We supply welding equipment to structural-steel shops, where laid-down H-beams are still mostly welded by hand. We need a welding station for them: a portal that travels on floor rails over the work and carries two hanging six-axis robot arms with MIG/MAG torches.

1. Volume is 50 stations a year. This is a middle-priced product.
2. The work lies flat on the floor, two beams side by side, each up to 600 mm wide and 300 mm high. Leave at least 2.1 m clear between the portal's sides.
3. Each arm must serve the whole field: 1.8 m across and 2.0 m along the track. Its wrist must reach 1.3 m from its first axis.
4. Each arm carries a 10 kg tool whose centre of gravity lies within 100 mm of the middle of the tool face. That face is ISO 9409-1-40-4-M6.
5. The arm's foot takes four M16 screws on a 320 mm square, so that arms can be exchanged.
6. Between seams, portal and arms move at 200 mm/s or more.
7. Welding is at up to 400 A, with 1.2 mm wire from 15 kg, 300 mm spools. Either arm may weld either beam.
8. After a torch or seam camera is refitted, camera and wire must agree within 0.5 mm without new teaching.
9. The supply is 380 V three-phase, 36 kW in all.
10. Electrical parts are protected to IP54. Expect spatter, grinding dust and two shifts.
11. The bay is 4.6 m wide and 4.8 m long, apart from the sweep of the arms, and 3.2 m high. The station weighs no more than 4 t.
12. No arm may sink when power fails or a stop button is pressed.
13. The shop's own fitters must be able to change a motor, belt or cable with hand tools within one shift.

## Design

**What the brief loads**

The worst case for an arm is full stretch with the 10 kg tool, its centre 195 mm from J5. For the portal it is a stop at full speed with everything aboard, about 2.6 t. Masses below are estimates.

**Two arms over one field**

1. *One slide on each face of the beam.* Each slide is 480 mm wide. On a shared face the arms could not pass, and neither would cover the full width. On opposite faces each has its own 2,000 mm stroke.

2. *A closed box beam.* It is 600 deep and 400 high, with webs and floor of 15 mm and a roof of 8. An arm hangs 570 mm from the beam's middle: 170 kg × 9.81 × 0.57 = 950 N m of twist. The same plates left unclosed would turn about 5 mrad at mid-span, or 9 mm at a wrist stretched down to the work. The box reduces that several hundredfold.

3. *Height set by the arm.* The mounting face is 1,750 mm above the floor and J2 is 440 lower. Upper arm and forearm (590 + 670) then bring the wrist down to 50 mm above the floor.

4. *Cabinets and welding sets ride on the travel plates.* Standing on the floor, they would send the leads of sixteen motors through the chain. Riding, they need only mains, gas, the welding return and a guard lead.

5. *Columns as open C-shells.* They are folded from 10 mm plate, with a post in the opening and 2 mm panels over it. The open side admits the beam's screws and gives access to the leads inside.

**Track and slides that stay true after welding**

6. *Size 35 rails, with module 2 racks.* J2's peak of 1,500 N m over rails 288 mm apart gives 5.2 kN on two carriages rated at 49.5 kN each.

7. *Geared 750 W servos.* 43 N m / 0.025 m = 1.7 kN each. The two travel drives accelerate 2.6 t at 1.3 m/s². Each gearbox is sunk through its plate, so the pinion meshes only 21 mm beyond the nose. The 5 kN peak bends the shaft with about 112 N m.

8. *Seats cut last.* Weldments move by up to 3 mm, so every seat has at least 4.5 mm of stock. Beam, columns, travel plates and slides are stress-relieved first, then milled and ground.

**Arms that carry their cables inside**

9. *J1 has a hollow reducer with its motor beside it.* A coaxial motor would force twelve cables into a loop outside the turret, where it could snag. Here they pass the middle in a guard tube.

10. *Motors and reducers:*

| Axis | Needed | Rated | Motor × ratio, before losses |
|---|---|---|---|
| J1 | inertia only, about 65 kg m² | 490 N m | 6.4 × 105 = 672 |
| J2 | 44.5 kg m × 9.81 = 440 N m | 600 | 6.4 × 121 = 774 |
| J3 | 17.6 kg m × 9.81 = 173 | 240 | 2.4 × 126 = 302 |
| J4 | 10 × 9.81 × 0.195 = 19 | 45 | 0.64 × 100 = 64 |
| J5 | 19 | 34 | 0.64 × 80 = 51 |
| J6 | 10 × 9.81 × 0.1 = 9.8 | 11 | 0.32 × 50 = 16 |

   The reducers' own bearings carry the arm. At J5 a ball bearing supports the second side.

11. *J5's motor sits 225 mm back in the forearm and drives by belt.* Straight on the axis, its 100 mm length would stand out beside the wrist, just where the torch enters a beam's corner.

12. *Iron to the shoulder, aluminium beyond.* Base and turret are ductile iron. Upper arm, elbow housing, forearm and wrist housing are A356, because their weight loads J2. They need T6: a J2 screw presses its washer on the casting with 55 kN / 309 mm² = 178 MPa. Six such screws hold 2,300 N m by friction, against J2's peak of 1,500.

13. *End stops.* J1's ±170° leaves 44 mm at radius 125. A 22 mm rib and a 20 mm pin fill 42 of that, so no bumper fits. The soft pin bends instead: 370 J / 20 kN = 18.5 mm. J2 and J3 have polyurethane bumpers. At 160° a second J2 would bring 250 J to a bumper that takes 260, too close while masses are only estimated. So its driver holds it to 130° a second: 250 × (130 / 160)² = 165 J.

**A torch that returns to its place**

14. *A round and a diamond pin at sensor, clamp and camera.* Two round pins would fight the scatter of their holes. The camera's body covers only enough of the holder for pins 31 mm apart. With 0.03 mm of play each way and the wire tip 319 mm away, that would let camera and wire differ by 0.06 / 31 × 319 = 0.6 mm. So the camera has a foot that reaches 20 mm behind its body, and its pins stand 50 mm apart. The round one is in front, 289 mm from the tip: 0.06 / 50 × 289 = 0.35 mm in all.

15. *The feeder rides on the slide.* Its rolls push straight into a 3.6 m hose, and a balancer on a mast draws up the slack.

**Making, for 50 stations and 100 arms**

- Arm bodies and forearm covers: sand-cast, because die-casting tools would not pay at 100 a year. This asks for about 2° of draft, and 3 mm of stock on most machined faces.
- Steelwork: laser-cut or sawn steel, mostly S235, folded where needed, welded, machined and painted.
- Track beds: both seats milled in one set-up. Five beds of 800 mm suit our mill.
- Guard tube, cable neck, flanges, trunnion and caps: turned.
- J1 gears: hobbed in 16MnCr5 and case-hardened.
- Motor plates and torch holder: laser-cut, then finished on the mill where they locate something.
- Elbow cover: printed in ASA, which needs no tool.
- Bought: motors with brakes and absolute encoders, reducers, rails, racks, chains, cabinets, welding sets, torches, shock sensors and cameras.

**Assembly**

1. Line up the beds, level them on jack screws, anchor and grout them. Fit rails, racks, carriages and stops.
2. Set up travel plates, columns, cabinets and welding sets, then the beam. Run the portal along the track with its feet loose, then tighten, ream and pin them.
3. Draw the leads up through the columns and close these with their panels. Fit racks, rails and slides to the beam.
4. On the bench, build each arm from turret and base outward to the tool flange.
5. Tension the belts, draw in the harness and zero the axes by their gauge holes.
6. Turn the arm over, hoist it to its shelf and bolt it. Grease the reducers in this position, then add torch, camera and hoses.
7. Lay the chains and the other leads, and clamp the welding return to the work.

For service, side covers open J4's and J5's drives, and the motors of J1 to J3 unbolt from outside. A loosened motor or belt frees its axis from the brake, so arm or tool could drop on the fitter: props must carry both first, and their places and loads have to be worked out.

**Check against the brief**

- Volume: suits these processes. Price: not costed.
- Clear width: met, 2.36 m between the welding leads and 2.50 m between the travel plates.
- Field: across, met with 2.0 m of stroke. Along, to be tested: each arm has 2.2 m of stroke, but the two hang 1,140 mm apart, so to share a field of 2.0 m each must reach 470 mm past its stroke. Reach: met, 195 + 590 + 670 = 1,455 mm.
- Tool load: met by the sums. J6 is tight, with 1.2 N m left at its rating for acceleration.
- Tool face: met, with four M6 on a circle of 40, a recess of 25 and a pin hole of 6. The flange is 80 mm across to take J6's gauge hole, but a tool that fits over the standard's rim of 50 wouldn't go on that. So its front is turned down to 50 for 6 mm, which leaves 2 mm before the hole. Foot pattern: met, four M16 on a 320 mm square.
- Speed: met, 250 mm/s where 200 is asked. At their rating the rack drives allow 750 / 2.4 / 20 × 25 = 390 mm/s.
- Welding: met by the set, which gives 500 A at 60 % duty, so 400 A at 60 × (500 / 400)² = 94 %. The air-cooled torch's own duty at 400 A is to be tested. A bond between the work clamps lets either arm weld either beam. Each feeder carries a 300 mm spool with 15 kg of 1.2 mm wire.
- Supply: at 400 A and 34 V a set draws about 15.5 kW of its half's 18 kW. To be tested, as the 2.5 kW left must feed the drives and the 24 V supplies; continuous 500 A would exceed it, so the sets must be locked at 400 A.
- Refitting: met by the sum, and to be tested. The camera's turn on its pins gives 0.35 mm from one end of the play to the other, and the round pin's own play adds 0.02, so 0.37 of the 0.5 mm. A refitted torch shifts less: its key has 0.03 mm of play each way at a radius of 18, and the tip lies 44 mm off its axis, so 0.06 / 18 × 44 = 0.15 mm.
- IP54: not met yet in the arm; the rest is to be tested. The ways through J4 and J5 stay open. J5's leads to the wrist plug and J4's to the plugs under the elbow cover, so all of these must be sealed themselves. Sealed pairs are larger than open ones, and which of them fit in both places has to be worked out.
- Spatter, dust and two shifts: not met yet. Rails and racks lie bare and need covers, and the carriages need metal scrapers. How long reducers and belts last on two shifts must still be calculated.
- Space: met, 4.13 m wide, 4.23 m long and 2.87 m high. Mass: met, 3.3 t as estimated.
- Power failure: not met yet. Every axis has a spring-applied brake. J2's must hold 440 / 121 = 3.6 N m at the motor. Its holding torque, and how far an arm sags before its brakes grip, are to be tested. But any sag misses the brief: the stop circuit must leave the torque on until the brakes have gripped, fed from the DC link when power fails.
- Service within a shift: not met until the props are there, and then to be tested. The cables of J1 to J4 run unbroken from the base to their motors, so renewing one is slow. The wrist cables pass through J4's belt, and must be parted at plugs under the elbow cover to change it.

Trade-offs that we accept, except that the first and last stay open:

- J1 twists the harness by 170° on one metre; its life needs a test, and its slack turn more length if that falls short.
- J1's stop pin is renewed after a crash.
- J4 to J6 have only the controller's limits.
- The forearm's corner at the fork's root may hold a small void, so the first castings are X-rayed there. If one shows, the foundry must add a chill or a riser.

The model that follows doesn't have the props, the sealed plugs in the arm, the covers and scrapers of the guides or the delayed torque-off yet. All hold up its release: the props for safety, the rest because the brief asks for them.

design.py (build123d, millimetres) builds the pieces and their assembly, and ends with product, the parts list, where each made piece names the folder of its shop programs. Its other words: bodies: what moves as one, the first standing still; joins: how the copies of a body hold; joints: a tree, each at 0 in the pose drawn; couples: gears, screws, belts and cables; cables: drawn only; order: each copy with the way it comes from, and how far; show: about six seconds of the product at work; stands: false if it is held, hung or bolted down; mounted: what a wall, door or bench holds; yearly: how many are made in a year; spec: the ratings, loads, sizes and flows of such a product; drives: what moves each axis; tools: tool points with their payload; tolerances: datums, sizes and fits that matter, by piece. Part 1 of 6:

FILE: design.py
"""Welding station: two six-axis arms hang from cross slides on a portal that travels on floor rails."""

import math
from bisect import bisect
from functools import cache
from itertools import accumulate
from typing import NamedTuple

from build123d import *


# ---------------------------------------------------------------- axes
SHOULDER_X, SHOULDER_Y = 195, 440  # J2 from the J1 axis and from the mounting face
UPPER_ARM = 590  # J2 to J3
ELBOW_RISE = 200  # J3 to the J4 axis
FOREARM = 640  # J3 to the wrist centre, along J4
FLANGE_X = 95  # wrist centre to the tool flange
# Degrees: J2 back from the J1 axis, J3 folded from square, J5 from straight.
POSES = {"front": (-12, 67, 79.5, 0, 52, 0), "rear": (2, 64, 68, 0, 26, 0)}
SLIDE_AT = {"front": -192, "rear": 231}  # along the beam, seen from each slide's own side
RANGES = ((-170, 170), (-135, 80), (-153, 85), (-180, 180), (-130, 130), (-360, 360))
SLIDE_STROKE, TRAVEL_STROKE = 2000, 2200  # working strokes
OVERTRAVEL = 25  # from each end of a working stroke to its buffer
STOCK, FACING = 3, 1  # machining stock on castings, and on cut edges that are milled
DRAFT = 2  # degrees
FIT, WIDE_FIT = 0.03, 0.1  # a spigot is so much smaller than its bore: a close one, and a loose one
PIN_FIT = 0.02  # a dowel's hole is so much smaller where it is pressed in, and so much larger where it slides
LAND_FIT = 0.02  # the lands of the diamond pins in arm and torch holder are ground so much under size
RUBBER_SHEET, FOAM_SHEET, GASKET = 2.5, 3, 2  # gaskets as cut, and as squeezed

X, Y, Z = Vector(1, 0, 0), Vector(0, 1, 0), Vector(0, 0, 1)
LOW = (Align.CENTER, Align.CENTER, Align.MIN)

# ---------------------------------------------------------------- screws and machined features
# Cap screws are of class 12.9. Every screw, stud and plug is set in medium thread locker, which also seals tapped holes that go through; it is not drawn
PITCH = {3: 0.5, 4: 0.7, 5: 0.8, 6: 1, 8: 1.25, 10: 1.5, 12: 1.75, 16: 2}
TAP_DRILL = {3: 2.5, 4: 3.3, 5: 4.2, 6: 5, 8: 6.8, 10: 8.5, 12: 10.2, 16: 14}
CLEARANCE = {3: 3.4, 4: 4.5, 5: 5.5, 6: 6.6, 8: 9, 10: 11, 12: 13.5, 16: 18}
COUNTERBORE = {3: 6.5, 4: 8, 5: 10, 6: 11, 8: 15, 10: 18, 12: 20, 16: 30}
HEAD = {3: (5.5, 2.5), 4: (7, 3), 5: (8.5, 4), 6: (10, 5), 8: (13, 6), 10: (16, 8), 12: (18, 10), 16: (24, 14)}  # ISO 4762: head, key
HARD_WASHERS = {10: (10.5, 20, 2), 12: (13, 24, 2.5)}  # ISO 7089, 300 HV


class Cut(NamedTuple):
    """Round features of one size. kind: drill, sink (flat bottom), tap, ream, bore, seat (H7) or face."""
    kind: str
    spots: list  # the middle of each mouth
    out: Vector  # the way that the mouths look
    d: float
    depth: float
    free: float = 0  # the diameter that is open before
    lead: float = 0  # lead-in chamfer
    pilot: float = 0  # a tapped hole is drilled so much deeper
    fine: float = 0  # the pitch of a fine thread

    @property
    def pitch(self):
        return self.fine or PITCH[self.d]

    @property
    def tap_drill(self):
        return self.d - self.fine if self.fine else TAP_DRILL[self.d]


class Pocket(NamedTuple):
    """A milled outline. kind: pocket, window, or face where the cutter runs off the edges."""
    kind: str
    plane: Plane
    outline: list
    depth: float

    @property
    def out(self):
        return self.plane.z_dir


class Screws(NamedTuple):
    """A set of socket cap screws: their heads bear on spots and look along out; they clamp grip."""
    size: int
    length: int
    spots: list
    out: Vector
    grip: float

    def under(self, depth):
        return [Vector(p) - self.out * depth for p in self.spots]

    def holes(self, sink=0):
        """The clamped piece's holes, with counterbores if sink is given."""
        sunk = [Cut("sink", self.under(-sink), self.out, COUNTERBORE[self.size], sink)] if sink else []
        return sunk + [Cut("drill", self.under(0), self.out, CLEARANCE[self.size], self.grip + 0.5)]

    def washer_seats(self, sink):
        """The clamped piece's holes, counterbored for a hardened washer under each head."""
        _, outside, thick = HARD_WASHERS[self.size]
        return [Cut("sink", self.under(-sink), self.out, outside + 1, sink + thick), Cut("drill", self.under(thick), self.out, CLEARANCE[self.size], self.grip - thick + 0.5)]

    def taps(self, through=0):
        """The other piece's tapped holes: blind, or through a wall of that thickness."""
        pitch = PITCH[self.size]
        depth = through or math.ceil(self.length - self.grip + 2 * pitch)
        return [Cut("tap", self.under(self.grip), self.out, self.size, depth, pilot=0 if through else math.ceil(2.5 * pitch))]

    def over_gasket(self):
        return self._replace(grip=self.grip + GASKET)

    def moved(self, place):
        return self._replace(spots=[point(place, p) for p in self.spots], out=way(place, self.out))


def point(place, p):
    return (place * Pos(Vector(p))).position


def way(place, v):
    return point(place, v) - place.position


def facing(at, out):
    """A place whose z looks along out."""
    return Plane(Vector(at), x_dir=Y if abs(out.X) > 0.9 else (X - out * out.X), z_dir=out).location


def ring(at, out, circle, count, first=None):
    """Evenly spaced spots on a bolt circle; they straddle the axes unless first is given."""
    angles = [(180 / count if first is None else first) + 360 * k / count for k in range(count)]
    return [point(facing(at, out) * Rot(0, 0, a), (circle / 2, 0, 0)) for a in angles]


def level(spots, z):
    """The same spots at another height."""
    return [Vector(x, y, z) for x, y, _ in spots]


def polar(radius, angle):
    return Vector(radius * math.cos(math.radians(angle)), radius * math.sin(math.radians(angle)), 0)


def slope(angle):
    return math.tan(math.radians(angle))


def tangents(circles, grow=0):
    """Round circles (x, y, r; anticlockwise, r < 0 where it is hollow): each arc's start, middle, end and radius."""
    normals = [math.atan2(y1 - y0, x1 - x0) - math.acos((r0 - r1) / math.hypot(x1 - x0, y1 - y0))
               for (x0, y0, r0), (x1, y1, r1) in zip(circles, circles[1:] + circles[:1])]
    arcs = []
    for (x, y, r), a, b in zip(circles, normals[-1:] + normals, normals):
        sweep = (b - a) % math.tau if r > 0 else -((a - b) % math.tau)
        arcs.append((*[(x + (r + grow) * math.cos(t), y + (r + grow) * math.sin(t)) for t in (a, a + sweep / 2, b)], r + grow))
    return arcs


def band(circles, grow=0):
    """The face inside a band that is laid round circles."""
    arcs = tangents(circles, grow)
    edges = [e for arc, after in zip(arcs, arcs[1:] + arcs[:1]) for e in (Edge.make_three_point_arc(*arc[:3]), Edge.make_line(arc[2], after[0]))]
    return Face(Wire(edges))


def oblong(x0, y0, x1, y1, r):
    return [(x1 - r, y0 + r, r), (x1 - r, y1 - r, r), (x0 + r, y1 - r, r), (x0 + r, y0 + r, r)]


def grown(outline, by):
    return [(x, y, r + by) for x, y, r in outline]


def drafted(circles, z0, z1, grow=0, draft=DRAFT, edge=0):
    """The band from z0 to z1, narrowing by its draft, with a radius on the far edge."""
    ends = [(band(circles, g).moved(Pos(0, 0, z))).outer_wire() for z, g in ((z0, grow), (z1, grow - abs(z1 - z0) * slope(draft)))]
    solid = Solid.make_loft(ends, ruled=True)
    return solid.fillet(edge, solid.faces().sort_by(Axis.Z)[-1 if z1 > z0 else 0].edges()) if edge else solid


def both_ways(circles, half, grow=0, edge=0):
    """The band, drafted to each side of the parting."""
    return drafted(circles, 0, half, grow, edge=edge) + drafted(circles, 0, -half, grow, edge=edge)


def turned(profile, place=Location()):
    """A solid of revolution about z from (radius, z) or (radius, z, corner radius)."""
    face = Face(Wire.make_polygon([(p[0], 0, p[1]) for p in profile]))
    for r, z, corner in (p for p in profile if len(p) == 3):
        face = face.fillet_2d(corner, [face.vertices().sort_by_distance((r, 0, z))[0]])
    return Solid.revolve(face, 360, Axis.Z).moved(place)


def rod(d, z0, z1, place=Location()):
    return Solid.make_cylinder(d / 2, abs(z1 - z0)).moved(place * Pos(0, 0, min(z0, z1)))


def cutters(cuts):
    """The room that machined features take."""
    solids = []
    for c in cuts:
        if isinstance(c, Pocket):
            solids.append(Solid.extrude(c.plane * band(c.outline), c.plane.z_dir * -c.depth))
            continue
        r = c.d / 2
        mouth = [(r + c.lead + 0.2, 0.2), (r, -c.lead)] if c.lead else [(r, 0)]
        floor = [(c.tap_drill / 2, -c.depth), (c.tap_drill / 2, -c.depth - c.pilot)] if c.pilot else []
        tool = turned([(0, mouth[0][1]), *mouth, (r, -c.depth), *floor, (0, -c.depth - c.pilot)])
        solids += [tool.moved(facing(p, c.out)) for p in c.spots]
    return solids


def zero_hole(at, out, depth=7):
    """Each axis has a pair. At its zero a gauge pin of 5 passes both, or at J4 and J6 a bridge with two such pins enters them"""
    return Cut("ream", [Vector(at)], out, 5, depth)


def threads(cuts):
    return [{"male": False, "d": c.d, "pitch": c.pitch, "from": Vector(p), "to": Vector(p) - c.out * c.depth}
            for c in cuts if c.kind == "tap" for p in c.spots]


class Plate(NamedTuple):
    """A laser-cut piece: its underside lies on plane; its windows are cut with it, its cuts are drilled."""
    plane: Plane
    outline: list
    thickness: float
    cuts: list = []
    windows: list = []


def flat_piece(plate):
    with BuildPart() as piece:
        extrude(plate.plane * band(plate.outline), plate.thickness, dir=plate.plane.z_dir)
        for window in plate.windows:
            extrude(plate.plane * band(window), plate.thickness, dir=plate.plane.z_dir, mode=Mode.SUBTRACT)
        if plate.cuts:
            add(cutters(plate.cuts), mode=Mode.SUBTRACT)
    return piece.part


# ---------------------------------------------------------------- sculpted bodies
def section(x, y0, y1, z0, z1, n, mid, lean_by):
    """The outline across X at x: y0 to y1 wide at height mid, z0 to z1 high; n: 2 an ellipse, 6 nearly square."""
    y, half, edges = (y0 + y1) / 2, (y1 - y0) / 2, []
    for high in (z1 - mid, z0 - mid):
        lean = min(lean_by * abs(high), 0.6 * half)
        turns = [k * math.pi / 400 for k in range(401)]
        rise = [abs(math.sin(t)) ** (2 / n) if 0 < k < 400 else 0 for k, t in enumerate(turns)]
        fine = [Vector(x, y + (half - lean * r) * math.copysign(abs(math.cos(t)) ** (2 / n), math.cos(t)), mid + high * r) for t, r in zip(turns, rise)]
        run = [0, *accumulate((b - a).length for a, b in zip(fine, fine[1:]))]
        spots = [(bisect(run, s := run[-1] * k / 12) - 1, s) for k in range(1, 12)]
        points = [fine[0], *(fine[i] + (fine[i + 1] - fine[i]) * ((s - run[i]) / (run[i + 1] - run[i])) for i, s in spots), fine[-1]]
        ways = [Vector(0, -lean, sense * high).normalized() * (run[-1] / 12) for sense in (1, -1)]
        edges.append(Edge.make_spline(points, ways, parameters=list(range(13)), scale=False))
    return Wire(edges)


def barrel_end(row, depth):
    """Rows that close an end as a barrel about z."""
    x, y0, y1, z0, z1, n, mid = row
    y = (y0 + y1) / 2
    return [(x + depth * (1 - math.sqrt(1 - f * f)), y + (y0 - y) * f, y + (y1 - y) * f, mid + (z0 - mid) * g, mid + (z1 - mid) * g, n, mid)
            for f in (0.12, 0.2, 0.3, 0.4, 0.5, 0.6, 0.7, 0.8, 0.87, 0.93, 0.97, 0.99, 1) for g in [1 - (1 - f) ** 4 * 1.3]]


def even(rows):
    """Rows at even steps, on curves that pass through the given ones and never overshoot them."""
    steps = [math.hypot(b[0] - a[0], max(abs(v - u) for u, v in zip(a[1:5], b[1:5]))) for a, b in zip(rows, rows[1:])]
    rates = [[(v - u) / h for u, v in zip(a, b)] for a, b, h in zip(rows, rows[1:], steps)]
    slopes = [rates[0], *([2 * p * q / (p + q) if p * q > 0 else 0 for p, q in zip(a, b)] for a, b in zip(rates, rates[1:])), rates[-1]]
    out, count = [], min(max(round(sum(steps) / 18), 10), 40)
    for i in range(count):
        s, k = i * sum(steps) / (count - 1), 0
        while k < len(steps) - 1 and s > steps[k]:
            s, k = s - steps[k], k + 1
        t, h = s / steps[k], steps[k]
        out.append([(1 + 2 * t) * (1 - t) ** 2 * a + t * (1 - t) ** 2 * h * p + t * t * (3 - 2 * t) * b + t * t * (t - 1) * h * q
                    for a, b, p, q in zip(rows[k], rows[k + 1], slopes[k], slopes[k + 1])])
    return out


def body(rows, mid=0, wall=0, ends=None, at=Plane.XY):
    """A smooth solid along X through rows (x, y0, y1, z0, z1, n), parted at mid. wall: so much smaller all round; ends: the depths of two barrel ends."""
    rows = [(x, y0 + wall, y1 - wall, z0 + wall, z1 - wall, n, mid) for x, y0, y1, z0, z1, n in rows]
    if ends:
        rows = barrel_end(rows[0], ends[0]) + rows[1:-1] + barrel_end(rows[-1], -ends[1])[::-1]
    rows = even(rows)
    near = [(rows[max(k - 1, 0)], rows[min(k + 1, len(rows) - 1)]) for k in range(len(rows))]
    steep = [min(math.hypot(1, max(abs(b[1] - a[1]), abs(b[2] - a[2])) / (b[0] - a[0])), 4) for a, b in near]
    return Solid.make_loft([at * section(*r, slope(DRAFT) * s) for r, s in zip(rows, steep)])


# ---------------------------------------------------------------- servo motors: flange on z = 0, shaft up, sockets toward +x
class Servo(NamedTuple):
    label: str
    frame: int
    spigot: tuple  # diameter, height
    circle: int
    screw: int
    flange: int
    shaft: tuple  # diameter, length
    key: int
    lengths: tuple  # stator, brake, encoder
    socket: tuple  # diameter, height
    grams: int
    leads: bool = False  # in place of sockets, two leads leave along the frame toward the shaft


BIG_SERVO = Servo("AC servo motor 2 kW 400 V 6 A, 6.4 N m, 130 frame", 130, (110, 6), 145, 8, 12, (22, 55), 6, (125, 45, 30), (30, 32), 8600)
ELBOW_SERVO = Servo("AC servo motor 750 W 230 V 4.8 A, 2.4 N m, 80 frame", 80, (70, 3), 90, 6, 8, (19, 35), 6, (85, 35, 22), (18, 16), 3000)
WRIST_SERVO = Servo("AC servo motor 200 W 230 V 1.5 A, 0.64 N m, 60 frame", 60, (50, 3), 70, 5, 7, (14, 30), 5, (52, 30, 18), (13, 8), 1200)
FLANGE_SERVO = Servo("AC servo motor 100 W 230 V 1.1 A, 0.32 N m, 40 frame, flying leads", 40, (30, 2.5), 46, 4, 5, (8, 25), 3, (50, 28, 17), (8, 4), 650, leads=True)


def servo_screws(m, length):
    return Screws(m.screw, length, ring((0, 0, -m.flange), Z, m.circle, 4), -Z, m.flange)


def servo_sockets(m):
    """The mouths of the power and brake socket and of the encoder socket."""
    stator, brake, encoder = m.lengths
    if m.leads:
        return [Vector(m.frame / 2 + m.socket[1], -5, 18 - stator), Vector(m.frame / 2 + 2.5, 5, -stator - brake)]
    return [Vector(m.frame / 2 + m.socket[1], 0, z) for z in (-stator + m.socket[0], -stator - brake - encoder / 2)]


def lead_outlet(mouth, d):
    return Solid.extrude(band([(0, 0, d / 2), (-7, 0, d / 2)]).moved(Pos(mouth)), -Z * 12)


def servo_flange(m):
    return oblong(-m.frame / 2, -m.frame / 2, m.frame / 2, m.frame / 2, m.screw)


def servo_section(m):
    """A square with its corners cleared for the screws."""
    return band(servo_flange(m)) - [
        Face(Wire.make_circle(HEAD[m.screw][0] / 2 + 1 + m.screw)).moved(Pos(p)) for p in ring((0, 0, 0), Z, m.circle + 2 * m.screw, 4)]


def keyed(shaft, key, z0, z1, play=0):
    """A shaft with its parallel key to DIN 6885 toward +x, or with play the bore that takes it."""
    bar = Solid.make_box(shaft / 2 + 0.4 * key + 8 * play, key + play, z1 - z0).moved(Pos(0, -(key + play) / 2, z0))
    return rod(shaft + play, z0, z1) + bar


def make_servo_stator(m):
    with BuildPart() as stator:
        extrude(band(servo_flange(m)), m.flange, dir=-Z)
        extrude(servo_section(m), m.lengths[0], dir=-Z)
        add(rod(m.spigot[0] - FIT, 0, m.spigot[1]))
        add(lead_outlet(servo_sockets(m)[0], m.socket[0]) if m.leads else rod(m.socket[0], -m.socket[1] - 2, 0, facing(servo_sockets(m)[0], X)))
        add([rod(m.shaft[0] + 0.1, -m.lengths[0], m.spigot[1]), rod(0.55 * m.frame + 1, -m.lengths[0] + 6, -m.flange - 4)], mode=Mode.SUBTRACT)
        add([rod(CLEARANCE[m.screw], -m.flange, 0, Pos(p)) for p in ring((0, 0, 0), Z, m.circle, 4)], mode=Mode.SUBTRACT)
    return stator.part


def make_servo_rotor(m):
    stator, brake, encoder = m.lengths
    with BuildPart() as rotor:
        add(rod(m.shaft[0], -stator - brake - encoder / 2, m.spigot[1] + 4))
        add(keyed(m.shaft[0], m.key, m.spigot[1] + 4, m.shaft[1]))
        add(rod(0.55 * m.frame, -stator + 6.1, -m.flange - 4.1))  # magnets
        add(rod(0.7 * m.frame, -stator - 8, -stator - 4))  # brake disc
        add(rod(0.5 * m.frame, -stator - brake - encoder / 2, -stator - brake - encoder / 2 + 1))  # code disc
    return rotor.part


def make_servo_brake(m):
    stator, brake, _ = m.lengths
    with BuildPart() as housing:
        extrude(servo_section(m).moved(Pos(0, 0, -stator)), brake, dir=-Z)
        add([rod(m.shaft[0] + 1, -stator - brake, -stator), rod(0.7 * m.frame + 2, -stator - 8.2, -stator - 3.8)], mode=Mode.SUBTRACT)
    return housing.part


def make_servo_encoder(m):
    front, back = -sum(m.lengths[:2]), -sum(m.lengths)
    with BuildPart() as cap:
        add(turned([(0, front), (0.46 * m.frame, front), (0.44 * m.frame, back, m.screw / 2), (0, back)]))
        add(lead_outlet(servo_sockets(m)[1], m.socket[0] - 2) if m.leads else rod(0.8 * m.socket[0], -m.socket[1] - 0.1 * m.frame, 0, facing(servo_sockets(m)[1], X)))
        add(rod(0.6 * m.frame, back + 5, front), mode=Mode.SUBTRACT)
    return cap.part


# ---------------------------------------------------------------- reducers: the flange stands on z = 0, the output looks up
class Reducer(NamedTuple):
    label: str
    flange: tuple  # diameter, thickness
    circle: int
    screw: int
    body: tuple  # diameter, length below the flange, top
    output: tuple  # diameter, face
    out_spots: list
    out_screw: int
    shaft: tuple  # the input: diameter, length below the flange
    grams: int
    bore: int = 0  # of a hollow unit
    in_circle: float = 0
    in_screw: int = 0
    servo: Servo = None  # whose keyed shaft the input takes
    dowels: tuple = None  # two in the output: x, diameter
    screws: int = 8  # round the flange
    vent: tuple = None  # where grease leaves through the output


def two_rows(along, across):
    return [Vector(x, y, 0) for y in (-across, across) for x in (-along, 0, along)]


J1_REDUCER = Reducer("cycloidal reducer, hollow, size 50, 35 to 1, 490 N m", (222, 18), 204, 8, (182, 32, 47), (160, 53), ring((0, 0, 0), Z, 120, 8), 10, (76, 38), 14600, 54, 65, 5, vent=(0, -68))
J2_REDUCER = Reducer("cycloidal reducer, size 60, 121 to 1, 600 N m", (183, 18), 168, 8, (150, 34, 28), (130, 34), two_rows(27, 41), 12, (40, 76), 8900, servo=BIG_SERVO, dowels=(48, 12), screws=16, vent=(30, 0))
J3_REDUCER = Reducer("cycloidal reducer, size 25, 126 to 1, 245 N m", (133, 14), 122, 6, (110, 28, 22), (94, 28), two_rows(23, 28), 10, (30, 72), 3800, servo=ELBOW_SERVO, dowels=(34, 8), screws=16, vent=(22, 0))
J4_REDUCER = Reducer("strain wave reducer, hollow, 115 flange, 100 to 1, 67 N m", (115, 9), 102, 4, (90, 27, 17), (76, 21), ring((0, 0, 0), Z, 57, 8), 4, (42, 33), 1970, 29, 35.5, 3)
J5_REDUCER = Reducer("strain wave reducer, hollow, 95 flange, 80 to 1, 34 N m", (95, 8), 84, 3, (74, 16, 24), (62, 28), ring((0, 0, 0), Z, 42, 8), 4, (34, 18), 1330, 21, 27.5, 3)
J6_REDUCER = Reducer("strain wave reducer with motor face, 84 flange, 50 to 1, 16 N m", (84, 7), 74, 3, (64, 40, 14), (54, 20), ring((0, 0, 0), Z, 40, 8), 3, (18, 33), 950, servo=FLANGE_SERVO)
ORING_CORD, ORING_ROOM, ORING_GROOVE = 2, 1.6, 3  # the cord, what it is squeezed to, the width of its groove
NECK_SEAT = 65  # in the turret, for the J1 seal and the cable neck
ORING_AT = -10  # on the spigots of the cycloidal reducers
DOWEL_LENGTH, CAM_WIDTH, VENT_D = 30, 6, 6


def case_screws(u, length):
    return Screws(u.screw, length, ring((0, 0, u.flange[1]), Z, u.circle, u.screws), Z, u.flange[1])


def output_screws(u, length, grip):
    return Screws(u.out_screw, length, [p + Z * (u.output[1] + grip) for p in u.out_spots], Z, grip)


def input_screws(u, length, grip):
    return Screws(u.in_screw, length, ring((0, 0, -u.shaft[1] - grip), Z, u.in_circle, 4), -Z, grip)


def case_cuts(u):
    holes = case_screws(u, 0).holes()
    if u is J6_REDUCER:  # takes its motor on its back
        m, back = u.servo, (0, 0, -u.body[1])
        return holes + [Cut("seat", [back], -Z, m.spigot[0], 4), Cut("tap", ring(back, Z, m.circle, 4), -Z, m.screw, 9)]
    return holes


def dowel_spots(u):
    return [Vector(side * u.dowels[0], 0, u.output[1]) for side in (-1, 1)]


def vent_spot(u, above=0):
    return Vector(*u.vent, u.output[1] + above)


def output_cuts(u):
    dowels = [Cut("ream", dowel_spots(u), Z, u.dowels[1] + PIN_FIT, DOWEL_LENGTH / 2 + 1)] if u.dowels else []
    vent = [Cut("drill", [vent_spot(u)], Z, VENT_D, u.output[1] - back_wall(u))] if u.vent else []
    mouth = [Cut("bore", [Z * u.output[1]], Z, u.bore, 2, lead=1)] if u.bore else []
    return [Cut("tap", output_screws(u, 0, 0).spots, Z, u.out_screw, 2 * u.out_screw + 2)] + dowels + vent + mouth


def input_cuts(u):
    return [Cut("tap", input_screws(u, 0, 0).spots, -Z, u.in_screw, 2 * u.in_screw + 2)] if u.bore else []


def main_bearing(u, play=0):
    """The ring of rollers between case and output."""
    r, z, size = u.output[0] / 2, u.flange[1] / 2, (u.body[0] - u.output[0]) / 3 + play
    return turned([(r - size, z), (r, z - size), (r + size, z), (r, z + size)])


def back_wall(u):
    """The inner face of the case's back, where the eccentric or the wave generator begins."""
    return (12 if u is J6_REDUCER else 4) - u.body[1]


def oring_groove(d, z):
    """Round a spigot that enters a bore of d."""
    return turned([(r, z + side * ORING_GROOVE / 2) for r, side in ((d / 2 - ORING_ROOM, -1), (d / 2, -1), (d / 2, 1), (d / 2 - ORING_ROOM, 1))])


def make_reducer_case(u):
    (d, below, top), (rim, thick) = u.body, u.flange
    r, inner, nose = (d - FIT) / 2, u.output[0] / 2 + 0.1, u.shaft[0] / 2 + 0.1
    with BuildPart() as case:
        add(turned([(nose, -below), (r - 1, -below), (r, 1 - below), (r, 0), (rim / 2, 0), (rim / 2, thick), (r, thick), (r, top - 1), (r - 1, top),
                    (inner, top), (inner, back_wall(u)), (nose, back_wall(u))]))
        add([main_bearing(u), *cutters(case_cuts(u))], mode=Mode.SUBTRACT)
        if u.label.startswith("cycloidal"):
            add(oring_groove(d, ORING_AT), mode=Mode.SUBTRACT)
    return case.part


def make_reducer_bearing(u):
    with BuildPart() as rollers:
        add(main_bearing(u))
    return rollers.part


def make_reducer_output(u):
    r, face, back = (u.output[0] - FIT) / 2, u.output[1], back_wall(u) + CAM_WIDTH
    with BuildPart() as output:
        add(turned([(u.shaft[0] / 2 + 0.1, back), (r, back), (r, face - 0.5), (r - 0.5, face), (u.bore / 2, face),
                    (u.bore / 2, u.flange[1] + 0.1), (u.shaft[0] / 2 + 0.1, u.flange[1] + 0.1)]))
        add([main_bearing(u, 0.1), *cutters(output_cuts(u))], mode=Mode.SUBTRACT)
    return output.part


def make_reducer_input(u):
    (d, end), cam = u.shaft, (back_wall(u) + 0.05, back_wall(u) + CAM_WIDTH - 0.05)
    with BuildPart() as shaft:
        add(turned([(u.bore / 2, -end), (d / 2 - 0.5, -end), (d / 2, 0.5 - end), (d / 2, u.flange[1]), (u.bore / 2, u.flange[1])]))
        add(turned([(d / 2, cam[0]), (0.4 * u.output[0], cam[0]), (0.4 * u.output[0], cam[1]), (d / 2, cam[1])]))
        add(cutters(input_cuts(u)) or keyed(u.servo.shaft[0], u.servo.key, -end, u.servo.shaft[1] - end, 0.02), mode=Mode.SUBTRACT)
    return shaft.part


ORINGS = {name: round(d - 2 * ORING_ROOM) for name, d in (("J1", J1_REDUCER.body[0]), ("J2", J2_REDUCER.body[0]), ("J3", J3_REDUCER.body[0]), ("Tube", J1_REDUCER.bore), ("Neck", NECK_SEAT))}
ORINGS["Motor"] = BIG_SERVO.spigot[0]


def make_oring(bore):
    with BuildPart() as seal:
        Torus((bore + ORING_CORD) / 2, ORING_CORD / 2)
    return seal.part


# ---------------------------------------------------------------- belts, bearings, seals and small standard parts
BELT_PITCH, BELT_WIDTH, PULLEY_TEETH, PULLEY_WIDTH = 5, 9, 30, 11  # HTD 5M
PULLEY_R, GROOVE_DEPTH, GROOVE_R, GROOVE_FLARE, GROOVE_TIP = 23.3, 2.2, 1.6, 7, 0.5  # the HTD 5M groove: a round bottom, flanks that open by so many degrees, rounded tips
BELT_TOOTH, BELT_TOOTH_R, BELT_ROOT, BELT_BACK = 2.06, 1.49, 0.43, 1.7  # the HTD 5M tooth: height, radius, root radius
PULLEY_HUB, PULLEY_HUB_LENGTH, PULLEY_FLANGE = 30, 7, 53
J4_BELT, J5_BELT = 275, 600  # pitch lengths
J4_CENTRES, J5_CENTRES = [(length - BELT_PITCH * PULLEY_TEETH) / 2 for length in (J4_BELT, J5_BELT)]
J1_SEAL, J2_SEAL, J3_SEAL = (50, NECK_SEAT, 8), (40, 62, 7), (30, 47, 7)  # DIN 3760
LOCK_WASHERS = {6: (6.4, 11, 0.7), 12: (13, 20.5, 1)}  # DIN 6798 A, pressed flat
GLAND_THREAD, GLAND_PITCH, GLAND_CABLE = 6, 1.5, 7  # M16 x 1.5
LUGS = {6: (5.5, 10, 24, 1.5), 12: (21, 32, 70, 5)}  # DIN 46235, by screw: barrel, width, length from the hole, palm
WRIST_BEARING = (50, 65, 7)  # 61810
CLAMP_STUD = 8  # the length of the M6 stud of every cable clamp
PULLEY_SET_SCREW = Cut("tap", [(0, PULLEY_HUB / 2, -1 - PULLEY_HUB_LENGTH / 2)], Y, 4, (PULLEY_HUB - WRIST_SERVO.shaft[0]) / 2 + 1)


def groove_arcs(inside=0):
    """Tip, bottom and tip of the groove on +x, anticlockwise and so much inside it: each arc's start, middle and end."""
    bottom, flank, across = X * (PULLEY_R - GROOVE_DEPTH + GROOVE_R), polar(1, GROOVE_FLARE), polar(1, GROOVE_FLARE + 90)
    foot = bottom + across * (GROOVE_R + GROOVE_TIP)
    tip = foot + flank * (math.sqrt((PULLEY_R - GROOVE_TIP) ** 2 - foot.dot(across) ** 2) - foot.dot(flank))
    rise = [tip + toward.normalized() * (GROOVE_TIP + inside) for toward in (-across, tip.normalized() - across, tip)]
    side = bottom + across * (GROOVE_R - inside)
    return [[Vector(p.X, -p.Y) for p in rise[::-1]], [Vector(side.X, -side.Y), bottom - X * (GROOVE_R - inside), side], rise]


def toothed_rim():
    """A pulley's section, with a groove on +x."""
    pitch = 360 / PULLEY_TEETH
    fall, bottom, rise = groove_arcs()
    land = [rise[2], polar(PULLEY_R, pitch / 2), point(Rot(0, 0, pitch), fall[0])]
    tooth = [*(Edge.make_three_point_arc(*arc) for arc in (fall, bottom, rise, land)), Edge.make_line(fall[2], bottom[0]), Edge.make_line(bottom[2], rise[0])]
    return Face(Wire([edge.rotate(Axis.Z, k * pitch) for k in range(PULLEY_TEETH) for edge in tooth]))


def make_motor_pulley():
    with BuildPart() as pulley:
        extrude(toothed_rim(), PULLEY_WIDTH, dir=Z)
        add([rod(PULLEY_FLANGE, -1, 0), rod(PULLEY_FLANGE, PULLEY_WIDTH, PULLEY_WIDTH + 1), rod(PULLEY_HUB, -1 - PULLEY_HUB_LENGTH, -1)])
        add([keyed(WRIST_SERVO.shaft[0], WRIST_SERVO.key, -20, 20, 0.02), *cutters([PULLEY_SET_SCREW])], mode=Mode.SUBTRACT)
    return pulley.part


def make_belt(length):
    """The first pulley turns about z, the second lies along +x."""
    centres, land = (length - BELT_PITCH * PULLEY_TEETH) / 2, PULLEY_R + 0.02
    wrap, crown = BELT_PITCH * PULLEY_TEETH / 2, X * (BELT_TOOTH_R - BELT_TOOTH)
    root = Vector(-BELT_ROOT, math.sqrt((BELT_TOOTH_R + BELT_ROOT) ** 2 - (crown.X + BELT_ROOT) ** 2))
    flank, hollow = root + (crown - root).normalized() * BELT_ROOT, root + polar(BELT_ROOT, -45)

    def along(run):
        """The land so far round the pitch line from +x; its x looks outward."""
        back, run = divmod((run + wrap / 2) % length, length / 2)
        return Pos(centres * (1 - back), 0) * Rot(0, 0, 180 * (back + min(run / wrap, 1)) - 90) * Pos(land, max(run - wrap, 0))

    edges = []
    for run in range(0, length, BELT_PITCH):
        roots = [[along(run + side * root.Y).position, *(point(along(run), (p.X, side * p.Y)) for p in (hollow, flank))] for side in (-1, 1)]
        edges += [Edge.make_three_point_arc(*arc) for arc in (roots[0], (roots[0][2], point(along(run), X * -BELT_TOOTH), roots[1][2]), roots[1][::-1])]
        edges.append(Edge.make_line(roots[1][0], along(run + BELT_PITCH - root.Y).position))
    with BuildPart() as belt:
        extrude(Face(band([(centres, 0, land), (0, 0, land)], BELT_BACK).outer_wire(), [Wire(edges)]), BELT_WIDTH / 2, dir=Z, both=True)
    return belt.part


def make_seal(size):
    bore, outer, width = (size[0] / 2 - 0.3, size[1] / 2 + 0.1, size[2])  # lip and rubber jacket as they are free
    with BuildPart() as seal:
        add(turned([(bore + 1, width), (outer, width), (outer, 0), (outer - 2, 0), (outer - 2, width - 2), (bore + 3, width - 2), (bore + 2, 1), (bore, 2)]))
    return seal.part


def make_bearing_ring(outer):
    bore, outside, width = WRIST_BEARING
    middle, ball = (bore + outside) / 4, 2
    inside, rim = (middle + 0.05, outside / 2) if outer else (bore / 2, middle - 0.05)
    with BuildPart() as race:
        add(turned([(inside, 0), (rim, 0), (rim, width), (inside, width)]))
        with Locations((0, 0, width / 2)):
            Torus(middle, ball if outer else ball - 0.05, mode=Mode.SUBTRACT if outer else Mode.ADD)
    return race.part


@cache
def make_screw(size, length):
    head, key = HEAD[size]
    with BuildPart() as screw:
        add(turned([(0, -length), (size / 2, -length), (size / 2, 0), (head / 2, 0), (head / 2, size), (0, size)]))
        with BuildSketch(Plane.XY.offset(size)):
            RegularPolygon(key / 2, 6, major_radius=False)
        extrude(amount=-size / 2, mode=Mode.SUBTRACT)
    return screw.part


def make_set_screw(size, length):
    with BuildPart() as screw:
        add(rod(size, -length, 0))
        with BuildSketch():
            RegularPolygon(size / 4, 6, major_radius=False)
        extrude(amount=-size / 2, mode=Mode.SUBTRACT)
    return screw.part


def make_dowel(d, length):
    with BuildPart() as pin:
        Cylinder(d / 2, length, align=LOW)
        chamfer(pin.edges().filter_by(GeomType.CIRCLE), 0.5)
    return pin.part


def make_diamond_pin(d, length, free, under=0):
    """Its free end bears along x only, on two lands that are so much under size."""
    with BuildPart() as pin:
        add(make_dowel(d, length))
        with BuildSketch(Plane.XY.offset(length)):
            Circle(d)
            Polygon((0.7 * d, 0), (0, 0.4 * d), (-0.7 * d, 0), (0, -0.4 * d), align=None, mode=Mode.SUBTRACT)
        extrude(amount=-free, mode=Mode.SUBTRACT)
        if under:
            with BuildSketch(Plane.XY.offset(length)):
                Circle(d)
                Circle((d - under) / 2, mode=Mode.SUBTRACT)
            extrude(amount=-free, mode=Mode.SUBTRACT)
    return pin.part


def make_grease_nipple(angle=0):
    hexagon = 9 if angle else 3
    with BuildPart() as nipple:  # DIN 71412, M8; an angled one leans toward -y
        add(rod(8, -6, 0))
        with BuildSketch():
            RegularPolygon(4.5, 6, major_radius=False)
        extrude(amount=hexagon)
        add(turned([(0, 0), (2.4, 0), (2.4, 6), (3.25, 8), (2, 11), (0, 11)], Pos(0, -2 * slope(angle), hexagon - 3 + slope(angle)) * Rot(angle, 0, 0)))
    return nipple.part


def make_buffer(d, length, thread, stud_length):
    with BuildPart() as buffer:
        add(turned([(0, -stud_length), (thread / 2, -stud_length), (thread / 2, 0), (d / 2, 0), (d / 2, length, 3), (0, length)]))
    return buffer.part


def make_gland(blind):
    with BuildPart() as gland:
        add(turned([(0, -GLAND_THREAD), (8, -GLAND_THREAD), (8, 0), (8.8, 0), (8.8, 21, 4), (0, 21)]))
        with BuildSketch():
            RegularPolygon(9, 6, major_radius=False)
        extrude(amount=5)
        add(rod(GLAND_CABLE + 0.1, 18 if blind else -GLAND_THREAD, 21), mode=Mode.SUBTRACT)
    return gland.part


def make_washer(bore, outside, thick):
    with BuildPart() as washer:
        add(turned([(bore / 2, 0), (outside / 2, 0), (outside / 2, thick), (bore / 2, thick)]))
    return washer.part


def make_lug(screw):
    barrel, width, length, palm = LUGS[screw]
    with BuildPart() as lug:
        extrude(band([(length / 2, 0, barrel / 2), (0, 0, width / 2)]), palm, dir=Z)
        add(rod(barrel, 0.4 * length, length, facing(Z * (barrel + palm / 5) / 2, X)))
        add(rod(CLEARANCE[screw], 0, palm), mode=Mode.SUBTRACT)
    return lug.part


def lug_screw(size, length, spots):
    """The screws of cable lugs that lie on spots, over their lock washers."""
    grip = LUGS[size][3] + LOCK_WASHERS[size][2]
    return Screws(size, length, [Vector(p) + Z * grip for p in spots], Z, grip)


def clamp_tap(place):
    return Cut("tap", [place.position], way(place, Z), 6, CLAMP_STUD + 3, pilot=3)


def lug_mouth(size):
    return Vector(LUGS[size][2], 0, (LUGS[size][0] + LUGS[size][3] / 5) / 2)


# ---------------------------------------------------------------- base: mounting face on z = 0, J1 along z, connector box toward -x
FOOT, FOOT_THICK, FOOT_HOLES = 370, 20, 320
BASE_DOWELS = [Vector(170, y, 0) for y in (-132, 132)]
BASE_R, RIM_R, RIM_Z, BASE_WALL = 178, 151, 214, 12
DECK_Z, DECK_UNDER = 165, 148
J1_SEAT = DECK_Z + J1_REDUCER.output[1]
BOX_X, BOX_HALF, BOX_TOP, BOX_SLANT = -292, 100, 177, 12
BOX_END = Plane(Vector(BOX_X + 92 * slope(BOX_SLANT), 0, 92), x_dir=-Y, z_dir=way(Rot(0, BOX_SLANT, 0), -X))
BOX_DRAFT, SIDE_SINK = 1.5, 6.5  # the seats in the box's side lie so far inside its widest place
BOX_SIDE = Plane((-215, SIDE_SINK - BOX_HALF, 102), x_dir=X, z_dir=-Y)
PANEL_AT, LID_AT = [plane.offset(GASKET).location for plane in (BOX_END, BOX_SIDE)]
BOX_WINDOWS = [(oblong(-330, -66, -225, 66, 8), 44, 152), (oblong(-241, -130, -189, -70, 8), 58, 146)]  # in plan, sill and lintel
# J1's range leaves 44 between its ends, too little for bumpers. Its stop pin is long and soft instead: it meets the base's rib 28 from its seat, yields at 20 kN, and takes the 370 J
# of a stretched arm by bending 38 degrees; the rib (160 MPa) holds it to 56. It is looked at through the sight hole, and renewed after a crash
STOP_R, STOP_PIN, STOP_PIN_SEAT, STOP_RIB, STOP_RIB_TOP = 125, (20, 80), 30, (95, 22), 190  # the rib's inner radius and thickness
SIGHT_HOLE = Cut("drill", [(0, RIM_R + 6, STOP_RIB_TOP)], Y, 12, BASE_WALL + 8)
J1_ZERO = polar(RIM_R - BASE_WALL / 2, 160)
PANEL_THICK, LID_THICK = 4, 6
SOCKET_AT, SOCKET_HOLES, SOCKET_WINDOW = (-20, 40), (83, 32), (68, 35)  # two 10B bulkhead housings
BOARD_HOLES, BOARD_SIZE, BOARD_CORNER, BOARD_THICK, STANDOFF = (30, 74), (38, 82), 2, 1.6, 8
BOARD_PLUGS, CELL_AT, CELL_PEGS = [(8.5, 0), (8.5, -14)], (-7, 0), [(6, 23.25), (-6, -23.25)]  # two JST XH plugs and an AA holder

J1_AT = Pos(0, 0, J1_SEAT) * Rot(180, 0, 0)
FOOT_SCREWS = Screws(16, 40, ring((0, 0, FOOT_THICK - 2), Z, FOOT_HOLES * math.sqrt(2), 4), Z, FOOT_THICK - 2)
J1_OUT_SCREWS = output_screws(J1_REDUCER, 35, DECK_Z - DECK_UNDER).moved(J1_AT)
TUBE_FLANGE, TUBE_FLANGE_THICK, TUBE_BORE = 78, 5, 42
TUBE_SCREWS = Screws(4, 12, ring((0, 0, DECK_UNDER - TUBE_FLANGE_THICK), Z, 66, 4), -Z, TUBE_FLANGE_THICK)
PANEL_SCREWS = Screws(5, 16, [(x, y, PANEL_THICK) for x in (-74, 74) for y in (-66, 0, 64)] + [(0, y, PANEL_THICK) for y in (-60, 70)], Z, PANEL_THICK)
SOCKET_SCREWS = Screws(4, 8, [(i * SOCKET_HOLES[0] / 2, y + j * SOCKET_HOLES[1] / 2, PANEL_THICK + 4) for y in SOCKET_AT for i in (-1, 1) for j in (-1, 1)], Z, 4)
LID_SCREWS = Screws(4, 16, [(x, y, LID_THICK) for x in (-20, 20) for y in (-52, 52)], Z, LID_THICK)
BOARD_SCREWS = Screws(3, 6, [(i * BOARD_HOLES[0] / 2, j * BOARD_HOLES[1] / 2, -STANDOFF - BOARD_THICK) for i in (-1, 1) for j in (-1, 1)], -Z, BOARD_THICK)
LID_OUTLINE = oblong(-29, -60, 29, 60, 7)
VENT_AT, SPARE_PORT, PORT_WASHER = (0, 22, LID_THICK), Vector(0, -16, LID_THICK), (6.4, 12, 1.6)
BOX_PORTS = [Vector(40, y, 0) for y in (-26, 32)]  # beside the lid, for the user's air lines; screws blank them
BASE_EARTH = Vector(-165, 125, FOOT_THICK)
BASE_EARTH_SCREW = lug_screw(6, 10, [BASE_EARTH])
LIFTING_TAPS = Cut("tap", [Vector(x, y, 0) for x in (-125, 125) for y in (-165, 165)], -Z, 10, FOOT_THICK)  # for eye studs, by which a hoist draws the arm up to its shelf
# Hung, J1's grease rises from the turret's nipple through the reducer, and leaves at its highest place by this vent; liquid gasket seals the faces of the outputs
J1_VENT, VENT_RIB = Vector(0, 159, 156), 20
J1_VENT_WELL = point(J1_AT, vent_spot(J1_REDUCER))
# The harness is clamped behind the sockets and in the turret's gland. Between them it lies in a slack turn, 1 m in all, so that J1 twists it by 170 degrees a metre
BOX_ROOF, HARNESS_D, HARNESS_POST = DECK_UNDER - 4, 34, 44
HARNESS_CLAMP_AT = Pos(-162, 0, BOX_ROOF) * Rot(180, 0, 0)
BASE_ZERO = [zero_hole(J1_ZERO + Z * RIM_Z, Z)]
BASE_CUTS = [
    Pocket("face", Plane((0, 0, -STOCK), x_dir=X, z_dir=-Z), oblong(BOX_X - 20, -FOOT / 2 - 10, FOOT / 2 + 10, FOOT / 2 + 10, 1), STOCK),
    Cut("bore", [(0, 0, DECK_UNDER - STOCK)], -Z, 150, STOCK),
    *TUBE_SCREWS.taps(), *J1_OUT_SCREWS.holes(),
    Cut("ream", BASE_DOWELS, -Z, 12 + FIT, FOOT_THICK + 2, lead=1), LIFTING_TAPS,
    Cut("bore", [(0, 0, DECK_UNDER)], -Z, J1_REDUCER.bore, 2, lead=1.5),  # leads the tube's O-ring in
    Cut("sink", [J1_VENT_WELL], Z, 11, DECK_Z - J1_VENT.Z + 4.5), Cut("tap", [J1_VENT + Y * 2], Y, 10, 15, pilot=J1_VENT.Y - J1_VENT_WELL.Y - 13),
    Cut("face", [(0, 0, RIM_Z + STOCK)], Z, 2 * RIM_R + 6, STOCK, free=2 * (RIM_R - BASE_WALL) - 6),
    Cut("seat", [(0, 0, DECK_Z + 4)], Z, J1_REDUCER.output[0], 4, lead=1),
    Cut("seat", [(0, 0, DECK_Z)], Z, J1_REDUCER.bore, DECK_Z - DECK_UNDER + 0.5),
    *FOOT_SCREWS.holes(sink=3), *BASE_EARTH_SCREW.taps(), SIGHT_HOLE, clamp_tap(HARNESS_CLAMP_AT),
    Cut("tap", [point(BOX_SIDE.location, p) for p in BOX_PORTS], BOX_SIDE.z_dir, 6, 2 * BASE_WALL),
    *[cut for screws, at in ((PANEL_SCREWS, PANEL_AT), (LID_SCREWS, LID_AT)) for cut in screws.over_gasket().moved(at).taps(through=BASE_WALL + 1)]]
# Both gaskets and the ports' sealing washers lie on milled seats
PANEL_SEAT = Pocket("face", BOX_END.offset(STOCK), oblong(-BOX_HALF, -100, BOX_HALF, 90, 1), STOCK)
LID_SEAT = Pocket("pocket", BOX_SIDE.offset(SIDE_SINK), grown(LID_OUTLINE, 1.5), SIDE_SINK)
PORT_SEATS = Cut("sink", [point(LID_SEAT.plane.location, p) for p in BOX_PORTS], BOX_SIDE.z_dir, PORT_WASHER[1] + 2, SIDE_SINK)


def connector_box(inset, top, front, stock=0):
    """The box at the back of the base, so much inside its skin, with stock on its end."""
    ends = [band(oblong(BOX_X - stock + inset + z * slope(BOX_SLANT), inset - BOX_HALF + z * slope(BOX_DRAFT), front - z * slope(DRAFT), BOX_HALF - inset - z * slope(BOX_DRAFT), 14 - inset / 2))
            .moved(Pos(0, 0, z)).outer_wire() for z in (-STOCK, top)]
    box = Solid.make_loft(ends, ruled=True)
    return box.fillet(5, box.faces().sort_by(Axis.Z)[-1].edges())


@cache
def base_skin():
    cup = RIM_R - BASE_WALL
    with BuildPart() as skin:
        add(drafted(oblong(-FOOT / 2, -FOOT / 2, FOOT / 2, FOOT / 2, 25), -STOCK, FOOT_THICK, edge=2))
        add([turned([(0, 0), (BASE_R + 3, 0), (RIM_R, RIM_Z + STOCK), (0, RIM_Z + STOCK)]), connector_box(0, BOX_TOP, -90, STOCK)])
        add(turned([(0, DECK_Z + 4), (88, DECK_Z + 4), (92, DECK_Z - 1), (cup - 2, DECK_Z - 1, 5), (cup, RIM_Z + STOCK), (0, RIM_Z + STOCK)]), mode=Mode.SUBTRACT)
        add(drafted(oblong(-cup - 4, -STOP_RIB[1] / 2, -STOP_RIB[0], STOP_RIB[1] / 2, 4), DECK_Z - 4, STOP_RIB_TOP, edge=2))
    return skin.part


@cache
def base_room():
    roof = DECK_UNDER + 2
    with BuildPart() as room:
        add(turned([(0, -STOCK), (BASE_R + 3 - BASE_WALL, -STOCK), (RIM_R - 3, roof, 10), (84, roof), (79, DECK_UNDER - STOCK), (0, DECK_UNDER - STOCK)]))
        add(connector_box(BASE_WALL, BOX_TOP - BASE_WALL, -RIM_R - 20))
        add(drafted(oblong(-200, -BOX_HALF + 20, -100, BOX_HALF - 20, 8), -STOCK, BOX_ROOF, edge=5))
        add([drafted(plan, sill, lintel, -(sill + STOCK) * slope(DRAFT)) for plan, sill, lintel in BOX_WINDOWS])
        add(drafted(oblong(-VENT_RIB / 2, 76, VENT_RIB / 2, J1_VENT.Y, 2), roof + 1, DECK_UNDER - STOCK), mode=Mode.SUBTRACT)
    return room.part


def make_base():
    with BuildPart() as base:
        add(base_skin())
        add(base_room(), mode=Mode.SUBTRACT)
        add(cutters([*BASE_CUTS, *BASE_ZERO, PANEL_SEAT, LID_SEAT, PORT_SEATS]), mode=Mode.SUBTRACT)
    return base.part


CONNECTOR_PLATE = Plate(Plane.XY, oblong(-83, -78, 83, 76, 8), PANEL_THICK, [*PANEL_SCREWS.holes(), *SOCKET_SCREWS.taps(through=PANEL_THICK)],
                        [oblong(-SOCKET_WINDOW[0] / 2, y - SOCKET_WINDOW[1] / 2, SOCKET_WINDOW[0] / 2, y + SOCKET_WINDOW[1] / 2, 2) for y in SOCKET_AT])

STANDOFF_TAPS = Cut("tap", [Vector(p) + Z * (STANDOFF + BOARD_THICK + LID_THICK) for p in BOARD_SCREWS.spots], Z, 3, LID_THICK)
BATTERY_LID = Plate(Plane.XY, LID_OUTLINE, LID_THICK, [*LID_SCREWS.holes(), STANDOFF_TAPS, Cut("tap", [VENT_AT], Z, 12, LID_THICK, fine=GLAND_PITCH), Cut("tap", [SPARE_PORT], Z, 6, LID_THICK)])


def gasket(outline, window, screws, sheet=RUBBER_SHEET):
    """As cut, in the middle of the gap under a cover that lies on z = 0."""
    top = (sheet - GASKET) / 2
    return Plate(Plane.XY.offset(top - sheet), outline, sheet, [Cut("drill", [(*tuple(p)[:2], top) for p in screws.spots], Z, CLEARANCE[screws.size], sheet)], [window])


PANEL_GASKET = gasket(CONNECTOR_PLATE.outline, oblong(-64, -50, 64, 62, 5), PANEL_SCREWS)
LID_GASKET = gasket(LID_OUTLINE, oblong(-23, -44, 23, 44, 3), LID_SCREWS)


def make_panel_gasket():
    return flat_piece(PANEL_GASKET)


def make_lid_gasket():
    return flat_piece(LID_GASKET)


def make_connector_plate():
    return flat_piece(CONNECTOR_PLATE)


def make_battery_lid():
    return flat_piece(BATTERY_LID)


def make_battery_board():
    with BuildPart() as board:
        with BuildSketch():
            RectangleRounded(*BOARD_SIZE, BOARD_CORNER)
            with GridLocations(*BOARD_HOLES, 2, 2):
                Circle(1.6, mode=Mode.SUBTRACT)
            with Locations(CELL_AT), Locations(*CELL_PEGS):
                Circle(1.3, mode=Mode.SUBTRACT)
        extrude(amount=BOARD_THICK)
    return board.part


def make_standoff():
    with BuildPart() as standoff:
        with BuildSketch():
            RegularPolygon(2.75, 6, major_radius=False)
        extrude(amount=STANDOFF)
        add(rod(3, -LID_THICK, 0))
        add(rod(3, STANDOFF - 6, STANDOFF), mode=Mode.SUBTRACT)
    return standoff.part


def make_breather():
    with BuildPart() as vent:
        add(turned([(0, -6), (6, -6), (6, 0), (15, 0), (15, 8, 3), (9, 8), (8, 6), (0, 6)]))
    return vent.part


SOCKET_HEIGHT, HOOD_LENGTH, HOOD_GLAND = 28, 72, 34


def make_socket():
    with BuildPart() as socket:
        extrude(band(oblong(-46.5, -21.5, 46.5, 21.5, 4)), 4, dir=Z)
        extrude(band(oblong(-36.5, -21.5, 36.5, 21.5, 5)), SOCKET_HEIGHT, dir=Z)
        extrude(band(oblong(-32, -16, 32, 16, 3)), 14, dir=-Z)  # contact insert
        extrude(band(oblong(-30, -15, 30, 15, 3)).moved(Pos(0, 0, SOCKET_HEIGHT)), 14, dir=-Z, mode=Mode.SUBTRACT)
        with Locations((0, -24, SOCKET_HEIGHT - 8), (0, 24, SOCKET_HEIGHT - 8)):  # locking levers
            Box(56, 5, 14)
        with GridLocations(*SOCKET_HOLES, 2, 2):
            Cylinder(CLEARANCE[4] / 2, 8, mode=Mode.SUBTRACT)
    return socket.part


def make_plug():
    with BuildPart() as hood:
        add(drafted(oblong(-36.5, -21.5, 36.5, 21.5, 7), SOCKET_HEIGHT, SOCKET_HEIGHT + HOOD_LENGTH, edge=4))
        extrude(band(oblong(-30, -15, 30, 15, 3)).moved(Pos(0, 0, SOCKET_HEIGHT)), 14, dir=-Z)
        add(turned([(0, 0), (16, 0), (16, 8), (13, 8), (13, 14), (16, 14), (16, HOOD_GLAND, 5), (0, HOOD_GLAND)], Pos(0, 0, SOCKET_HEIGHT + HOOD_LENGTH)))
    return hood.part


# ---------------------------------------------------------------- turret: x forward, y along J1, z along J2 toward the upper arm
UPRIGHT = Rot(90, 0, 0)  # from the base's axes to the turret's
ON_J1 = UPRIGHT.inverse()
DRUM_R, DRUM_TOP, MOTOR_DECK = 138, 300, 312
SHOULDER = Vector(SHOULDER_X, SHOULDER_Y, 0)
SHOULDER_R, SHOULDER_FACE, J2_MOTOR_FACE = 103, 60, -50
ARM_FACE = 72  # both reducers carry the upper arm in this plane
J2_SEAT = ARM_FACE - J2_REDUCER.output[1]
NECK_ROWS = [(280, -128, 85, -112, 112, 2.4), (310, -140, 72, -104, 104, 2.5), (340, -185, 58, -82, 82, 2.8), (365, -222, 32, -62, 62, 3), (400, -238, -45, -46, 54, 3), (440, -240, -104, -42, 50, 3)]
MOTOR_BAY, MOTOR_BAY_SIDES = oblong(-100, MOTOR_DECK + STOCK, 89, 440, 10), (45, -190)
MODULE, PINION_TEETH, WHEEL_TEETH, GEAR_WIDTH, BACKLASH = 2, 25, 75, 16, 0.1
J1_CENTRES = MODULE * (PINION_TEETH + WHEEL_TEETH) / 2
MOTOR_PAD_END = -J1_CENTRES - 70
GEAR_Z = J1_SEAT + J1_REDUCER.shaft[1]
TUBE_TOP, TURRET_STOCK = MOTOR_DECK + 4, 5

J1_MOTOR = Vector(0, MOTOR_DECK, -J1_CENTRES)
J1_MOTOR_AT = Plane(J1_MOTOR, x_dir=-X, z_dir=-Y).location
J2_AT = Pos(SHOULDER + Z * J2_SEAT)
J2_MOTOR_AT = Pos(SHOULDER + Z * J2_MOTOR_FACE)
J1_CASE_SCREWS = case_screws(J1_REDUCER, 30).moved(ON_J1 * J1_AT)
J1_STOP = Vector(STOP_R, J1_SEAT, 0)
J1_MOTOR_SCREWS = servo_screws(BIG_SERVO, 25).moved(J1_MOTOR_AT)
J2_CASE_SCREWS = case_screws(J2_REDUCER, 35).moved(J2_AT)
J2_MOTOR_SCREWS = servo_screws(BIG_SERVO, 25).moved(J2_MOTOR_AT)
WHEEL_SCREWS = input_screws(J1_REDUCER, 25, GEAR_WIDTH).moved(J1_AT)
J1_GREASE = [Vector(-94, DRUM_TOP - 1, z) for z in (-39, 39)]  # inlet and drain
DRAINS = [Vector(-123, DRUM_TOP, z) for z in (-39, 39)]  # from the dry rim between base and turret
CLAMP_EYE = Vector(0, 0, 30)
CONDUIT_END_AT, *DRUM_CLAMPS = [Rot(0, a, 0) * Plane((-DRUM_R - 0.8, 248, 0), x_dir=Z, z_dir=-X).location for a in (-32, 0, 63)]  # of the conduit
J2_LEAD_POST = facing(SHOULDER + Vector(30, -80, J2_MOTOR_FACE - STOCK), -Z)
# A neck over the guard tube, with an O-ring and a gland that grips each cable, shuts the way into the base. Liquid gasket seals the base to its shelf
NECK_D, NECK_H, NECK_SPIGOT, NECK_FLANGE, NECK_CIRCLE, NECK_THREAD = 60, 26, 8, 5, 82, 50
HARNESS_GLAND = (55, 10, 40)  # M50 x 1.5: across its flats, thread, height
NECK_AT = facing(Y * MOTOR_DECK, Y) * Rot(0, 0, 40)
NECK_SCREWS = Screws(5, 12, ring((0, 0, NECK_FLANGE), Z, NECK_CIRCLE, 2, 0), Z, NECK_FLANGE)
J1_SEAL_DEPTH = J1_SEAL[2] + NECK_SPIGOT + 1
J2_GREASE = [SHOULDER + Vector(0, y, J2_MOTOR_FACE - STOCK) for y in (71, -71)]  # inlet and air vent; the nipple leans away from the motor
J2_ZERO = (98, 12)  # radius, and degrees from the upper arm
TURRET_ZERO = [zero_hole(point(ON_J1, J1_ZERO + Z * J1_SEAT), -Y, 16), zero_hole(SHOULDER + polar(J2_ZERO[0], 90 + J2_ZERO[1]) + Z * SHOULDER_FACE, Z)]

# Two degrees past each end of J2 and J3, a lug under the upper arm meets a bumper on an ear of the housing; the wrist has the controller's limits.
# Stretched, at full speed and load and with its rotor, J2 brings 165 J and J3 70 J. Squeezed by half, the bumpers take at least that, with 26 and 14 kN, which bend the lugs with about 85 MPa
ARM_LUG_Z, EAR_TOP, STOP_MARGIN, BUMPER_Z = (98, 22), 62, 0.5, 42
BUMPERS = {"Bumper": (40, 40, 8, 12), "Elbow bumper": (32, 25, 8, 12)}  # diameter, length, thread, stud


class EndStops(NamedTuple):
    """The lug runs at radius round centre; it stands at angle when the axis is at zero."""
    centre: Vector
    radius: float
    angle: float
    span: tuple
    lug: tuple  # along the radius, and across it
    lean: float  # of the lug's flanks, so that the bumpers lie close to the barrel
    ear: tuple  # length, and thickness at its tip and root
    bumper: str

    def flank(self, side):
        return Pos(self.radius, side * self.lug[1] / 2) * Rot(0, 0, side * self.lean)

    def faces(self):
        """For each ear the side that it lies on, and the foot of its face."""
        return [(side, Pos(self.centre) * Rot(0, 0, self.angle + end + side * STOP_MARGIN) * self.flank(side) * Pos(0, side * BUMPERS[self.bumper][1])) for side, end in zip((-1, 1), self.span)]

    def ears(self):
        (length, thin, thick), tip, r = self.ear, BUMPERS[self.bumper][0] / 2 + 2, 5
        corners = [(tip - length + r, r), (tip - r, r), (tip - r, thin - r), (tip - length + r, thick - r)]
        return [drafted([(x, side * y, r) for x, y in corners[::side]], 0, EAR_TOP, edge=2).moved(at) for side, at in self.faces()]

    def bumpers(self):
        return [at * Pos(0, side * BUMPER_Z * slope(DRAFT), BUMPER_Z) * Rot(side * (90 - DRAFT), 0, 0) for side, at in self.faces()]

    def taps(self):
        thread, stud_length = BUMPERS[self.bumper][2:]
        return [Cut("tap", [at.position], way(at, Z), thread, stud_length + 3, pilot=4) for at in self.bumpers()]

    def arm_lug(self):
        half, r = self.lug[0] / 2, 5
        return drafted([(*tuple(point(self.flank(side), (end * (half - r), -side * r)))[:2], r) for side, end in ((-1, -1), (-1, 1), (1, 1), (1, -1))], *ARM_LUG_Z, edge=2)


J2_LUG, J3_LUG = -6, 148  # degrees from the upper arm's axis
J2_STOPS = EndStops(SHOULDER, 126, 90 + J2_LUG, RANGES[1], (44, 46), 18, (60, 20, 40), "Bumper")
J3_STOPS = EndStops(Vector(), 113, 90 + J3_LUG, RANGES[2], (34, 36), 0, (80, 28, 34), "Elbow bumper")


def reducer_seat(u, at, top, motor_face, seal, grease):
    """What a barrel needs for a cycloidal reducer at one end and its motor, seal and grease ports at the other."""
    m, seat = u.servo, ARM_FACE - u.output[1]
    floor = seat - u.body[1] - 3
    return [Cut("bore", [at + Z * top], Z, u.flange[0] + 3, top - seat, free=u.body[0] - 2 * STOCK),
            Cut("seat", [at + Z * seat], Z, u.body[0], seat - floor, lead=1),
            Cut("seat", [at + Z * motor_face], -Z, m.spigot[0], m.spigot[1] + 2, lead=1),
            Cut("seat", [at + Z * (seal_mouth := motor_face + m.spigot[1] + 2)], -Z, seal[1], seal[2] + 8, lead=1),
            Cut("bore", [at + Z * (seal_mouth + seal[2] + 8)], -Z, seal[0] + 6, floor + STOCK + 1 - seal_mouth - seal[2] - 8),
            Cut("tap", grease, -Z, 8, 10, pilot=floor - grease[0].Z - 9)]
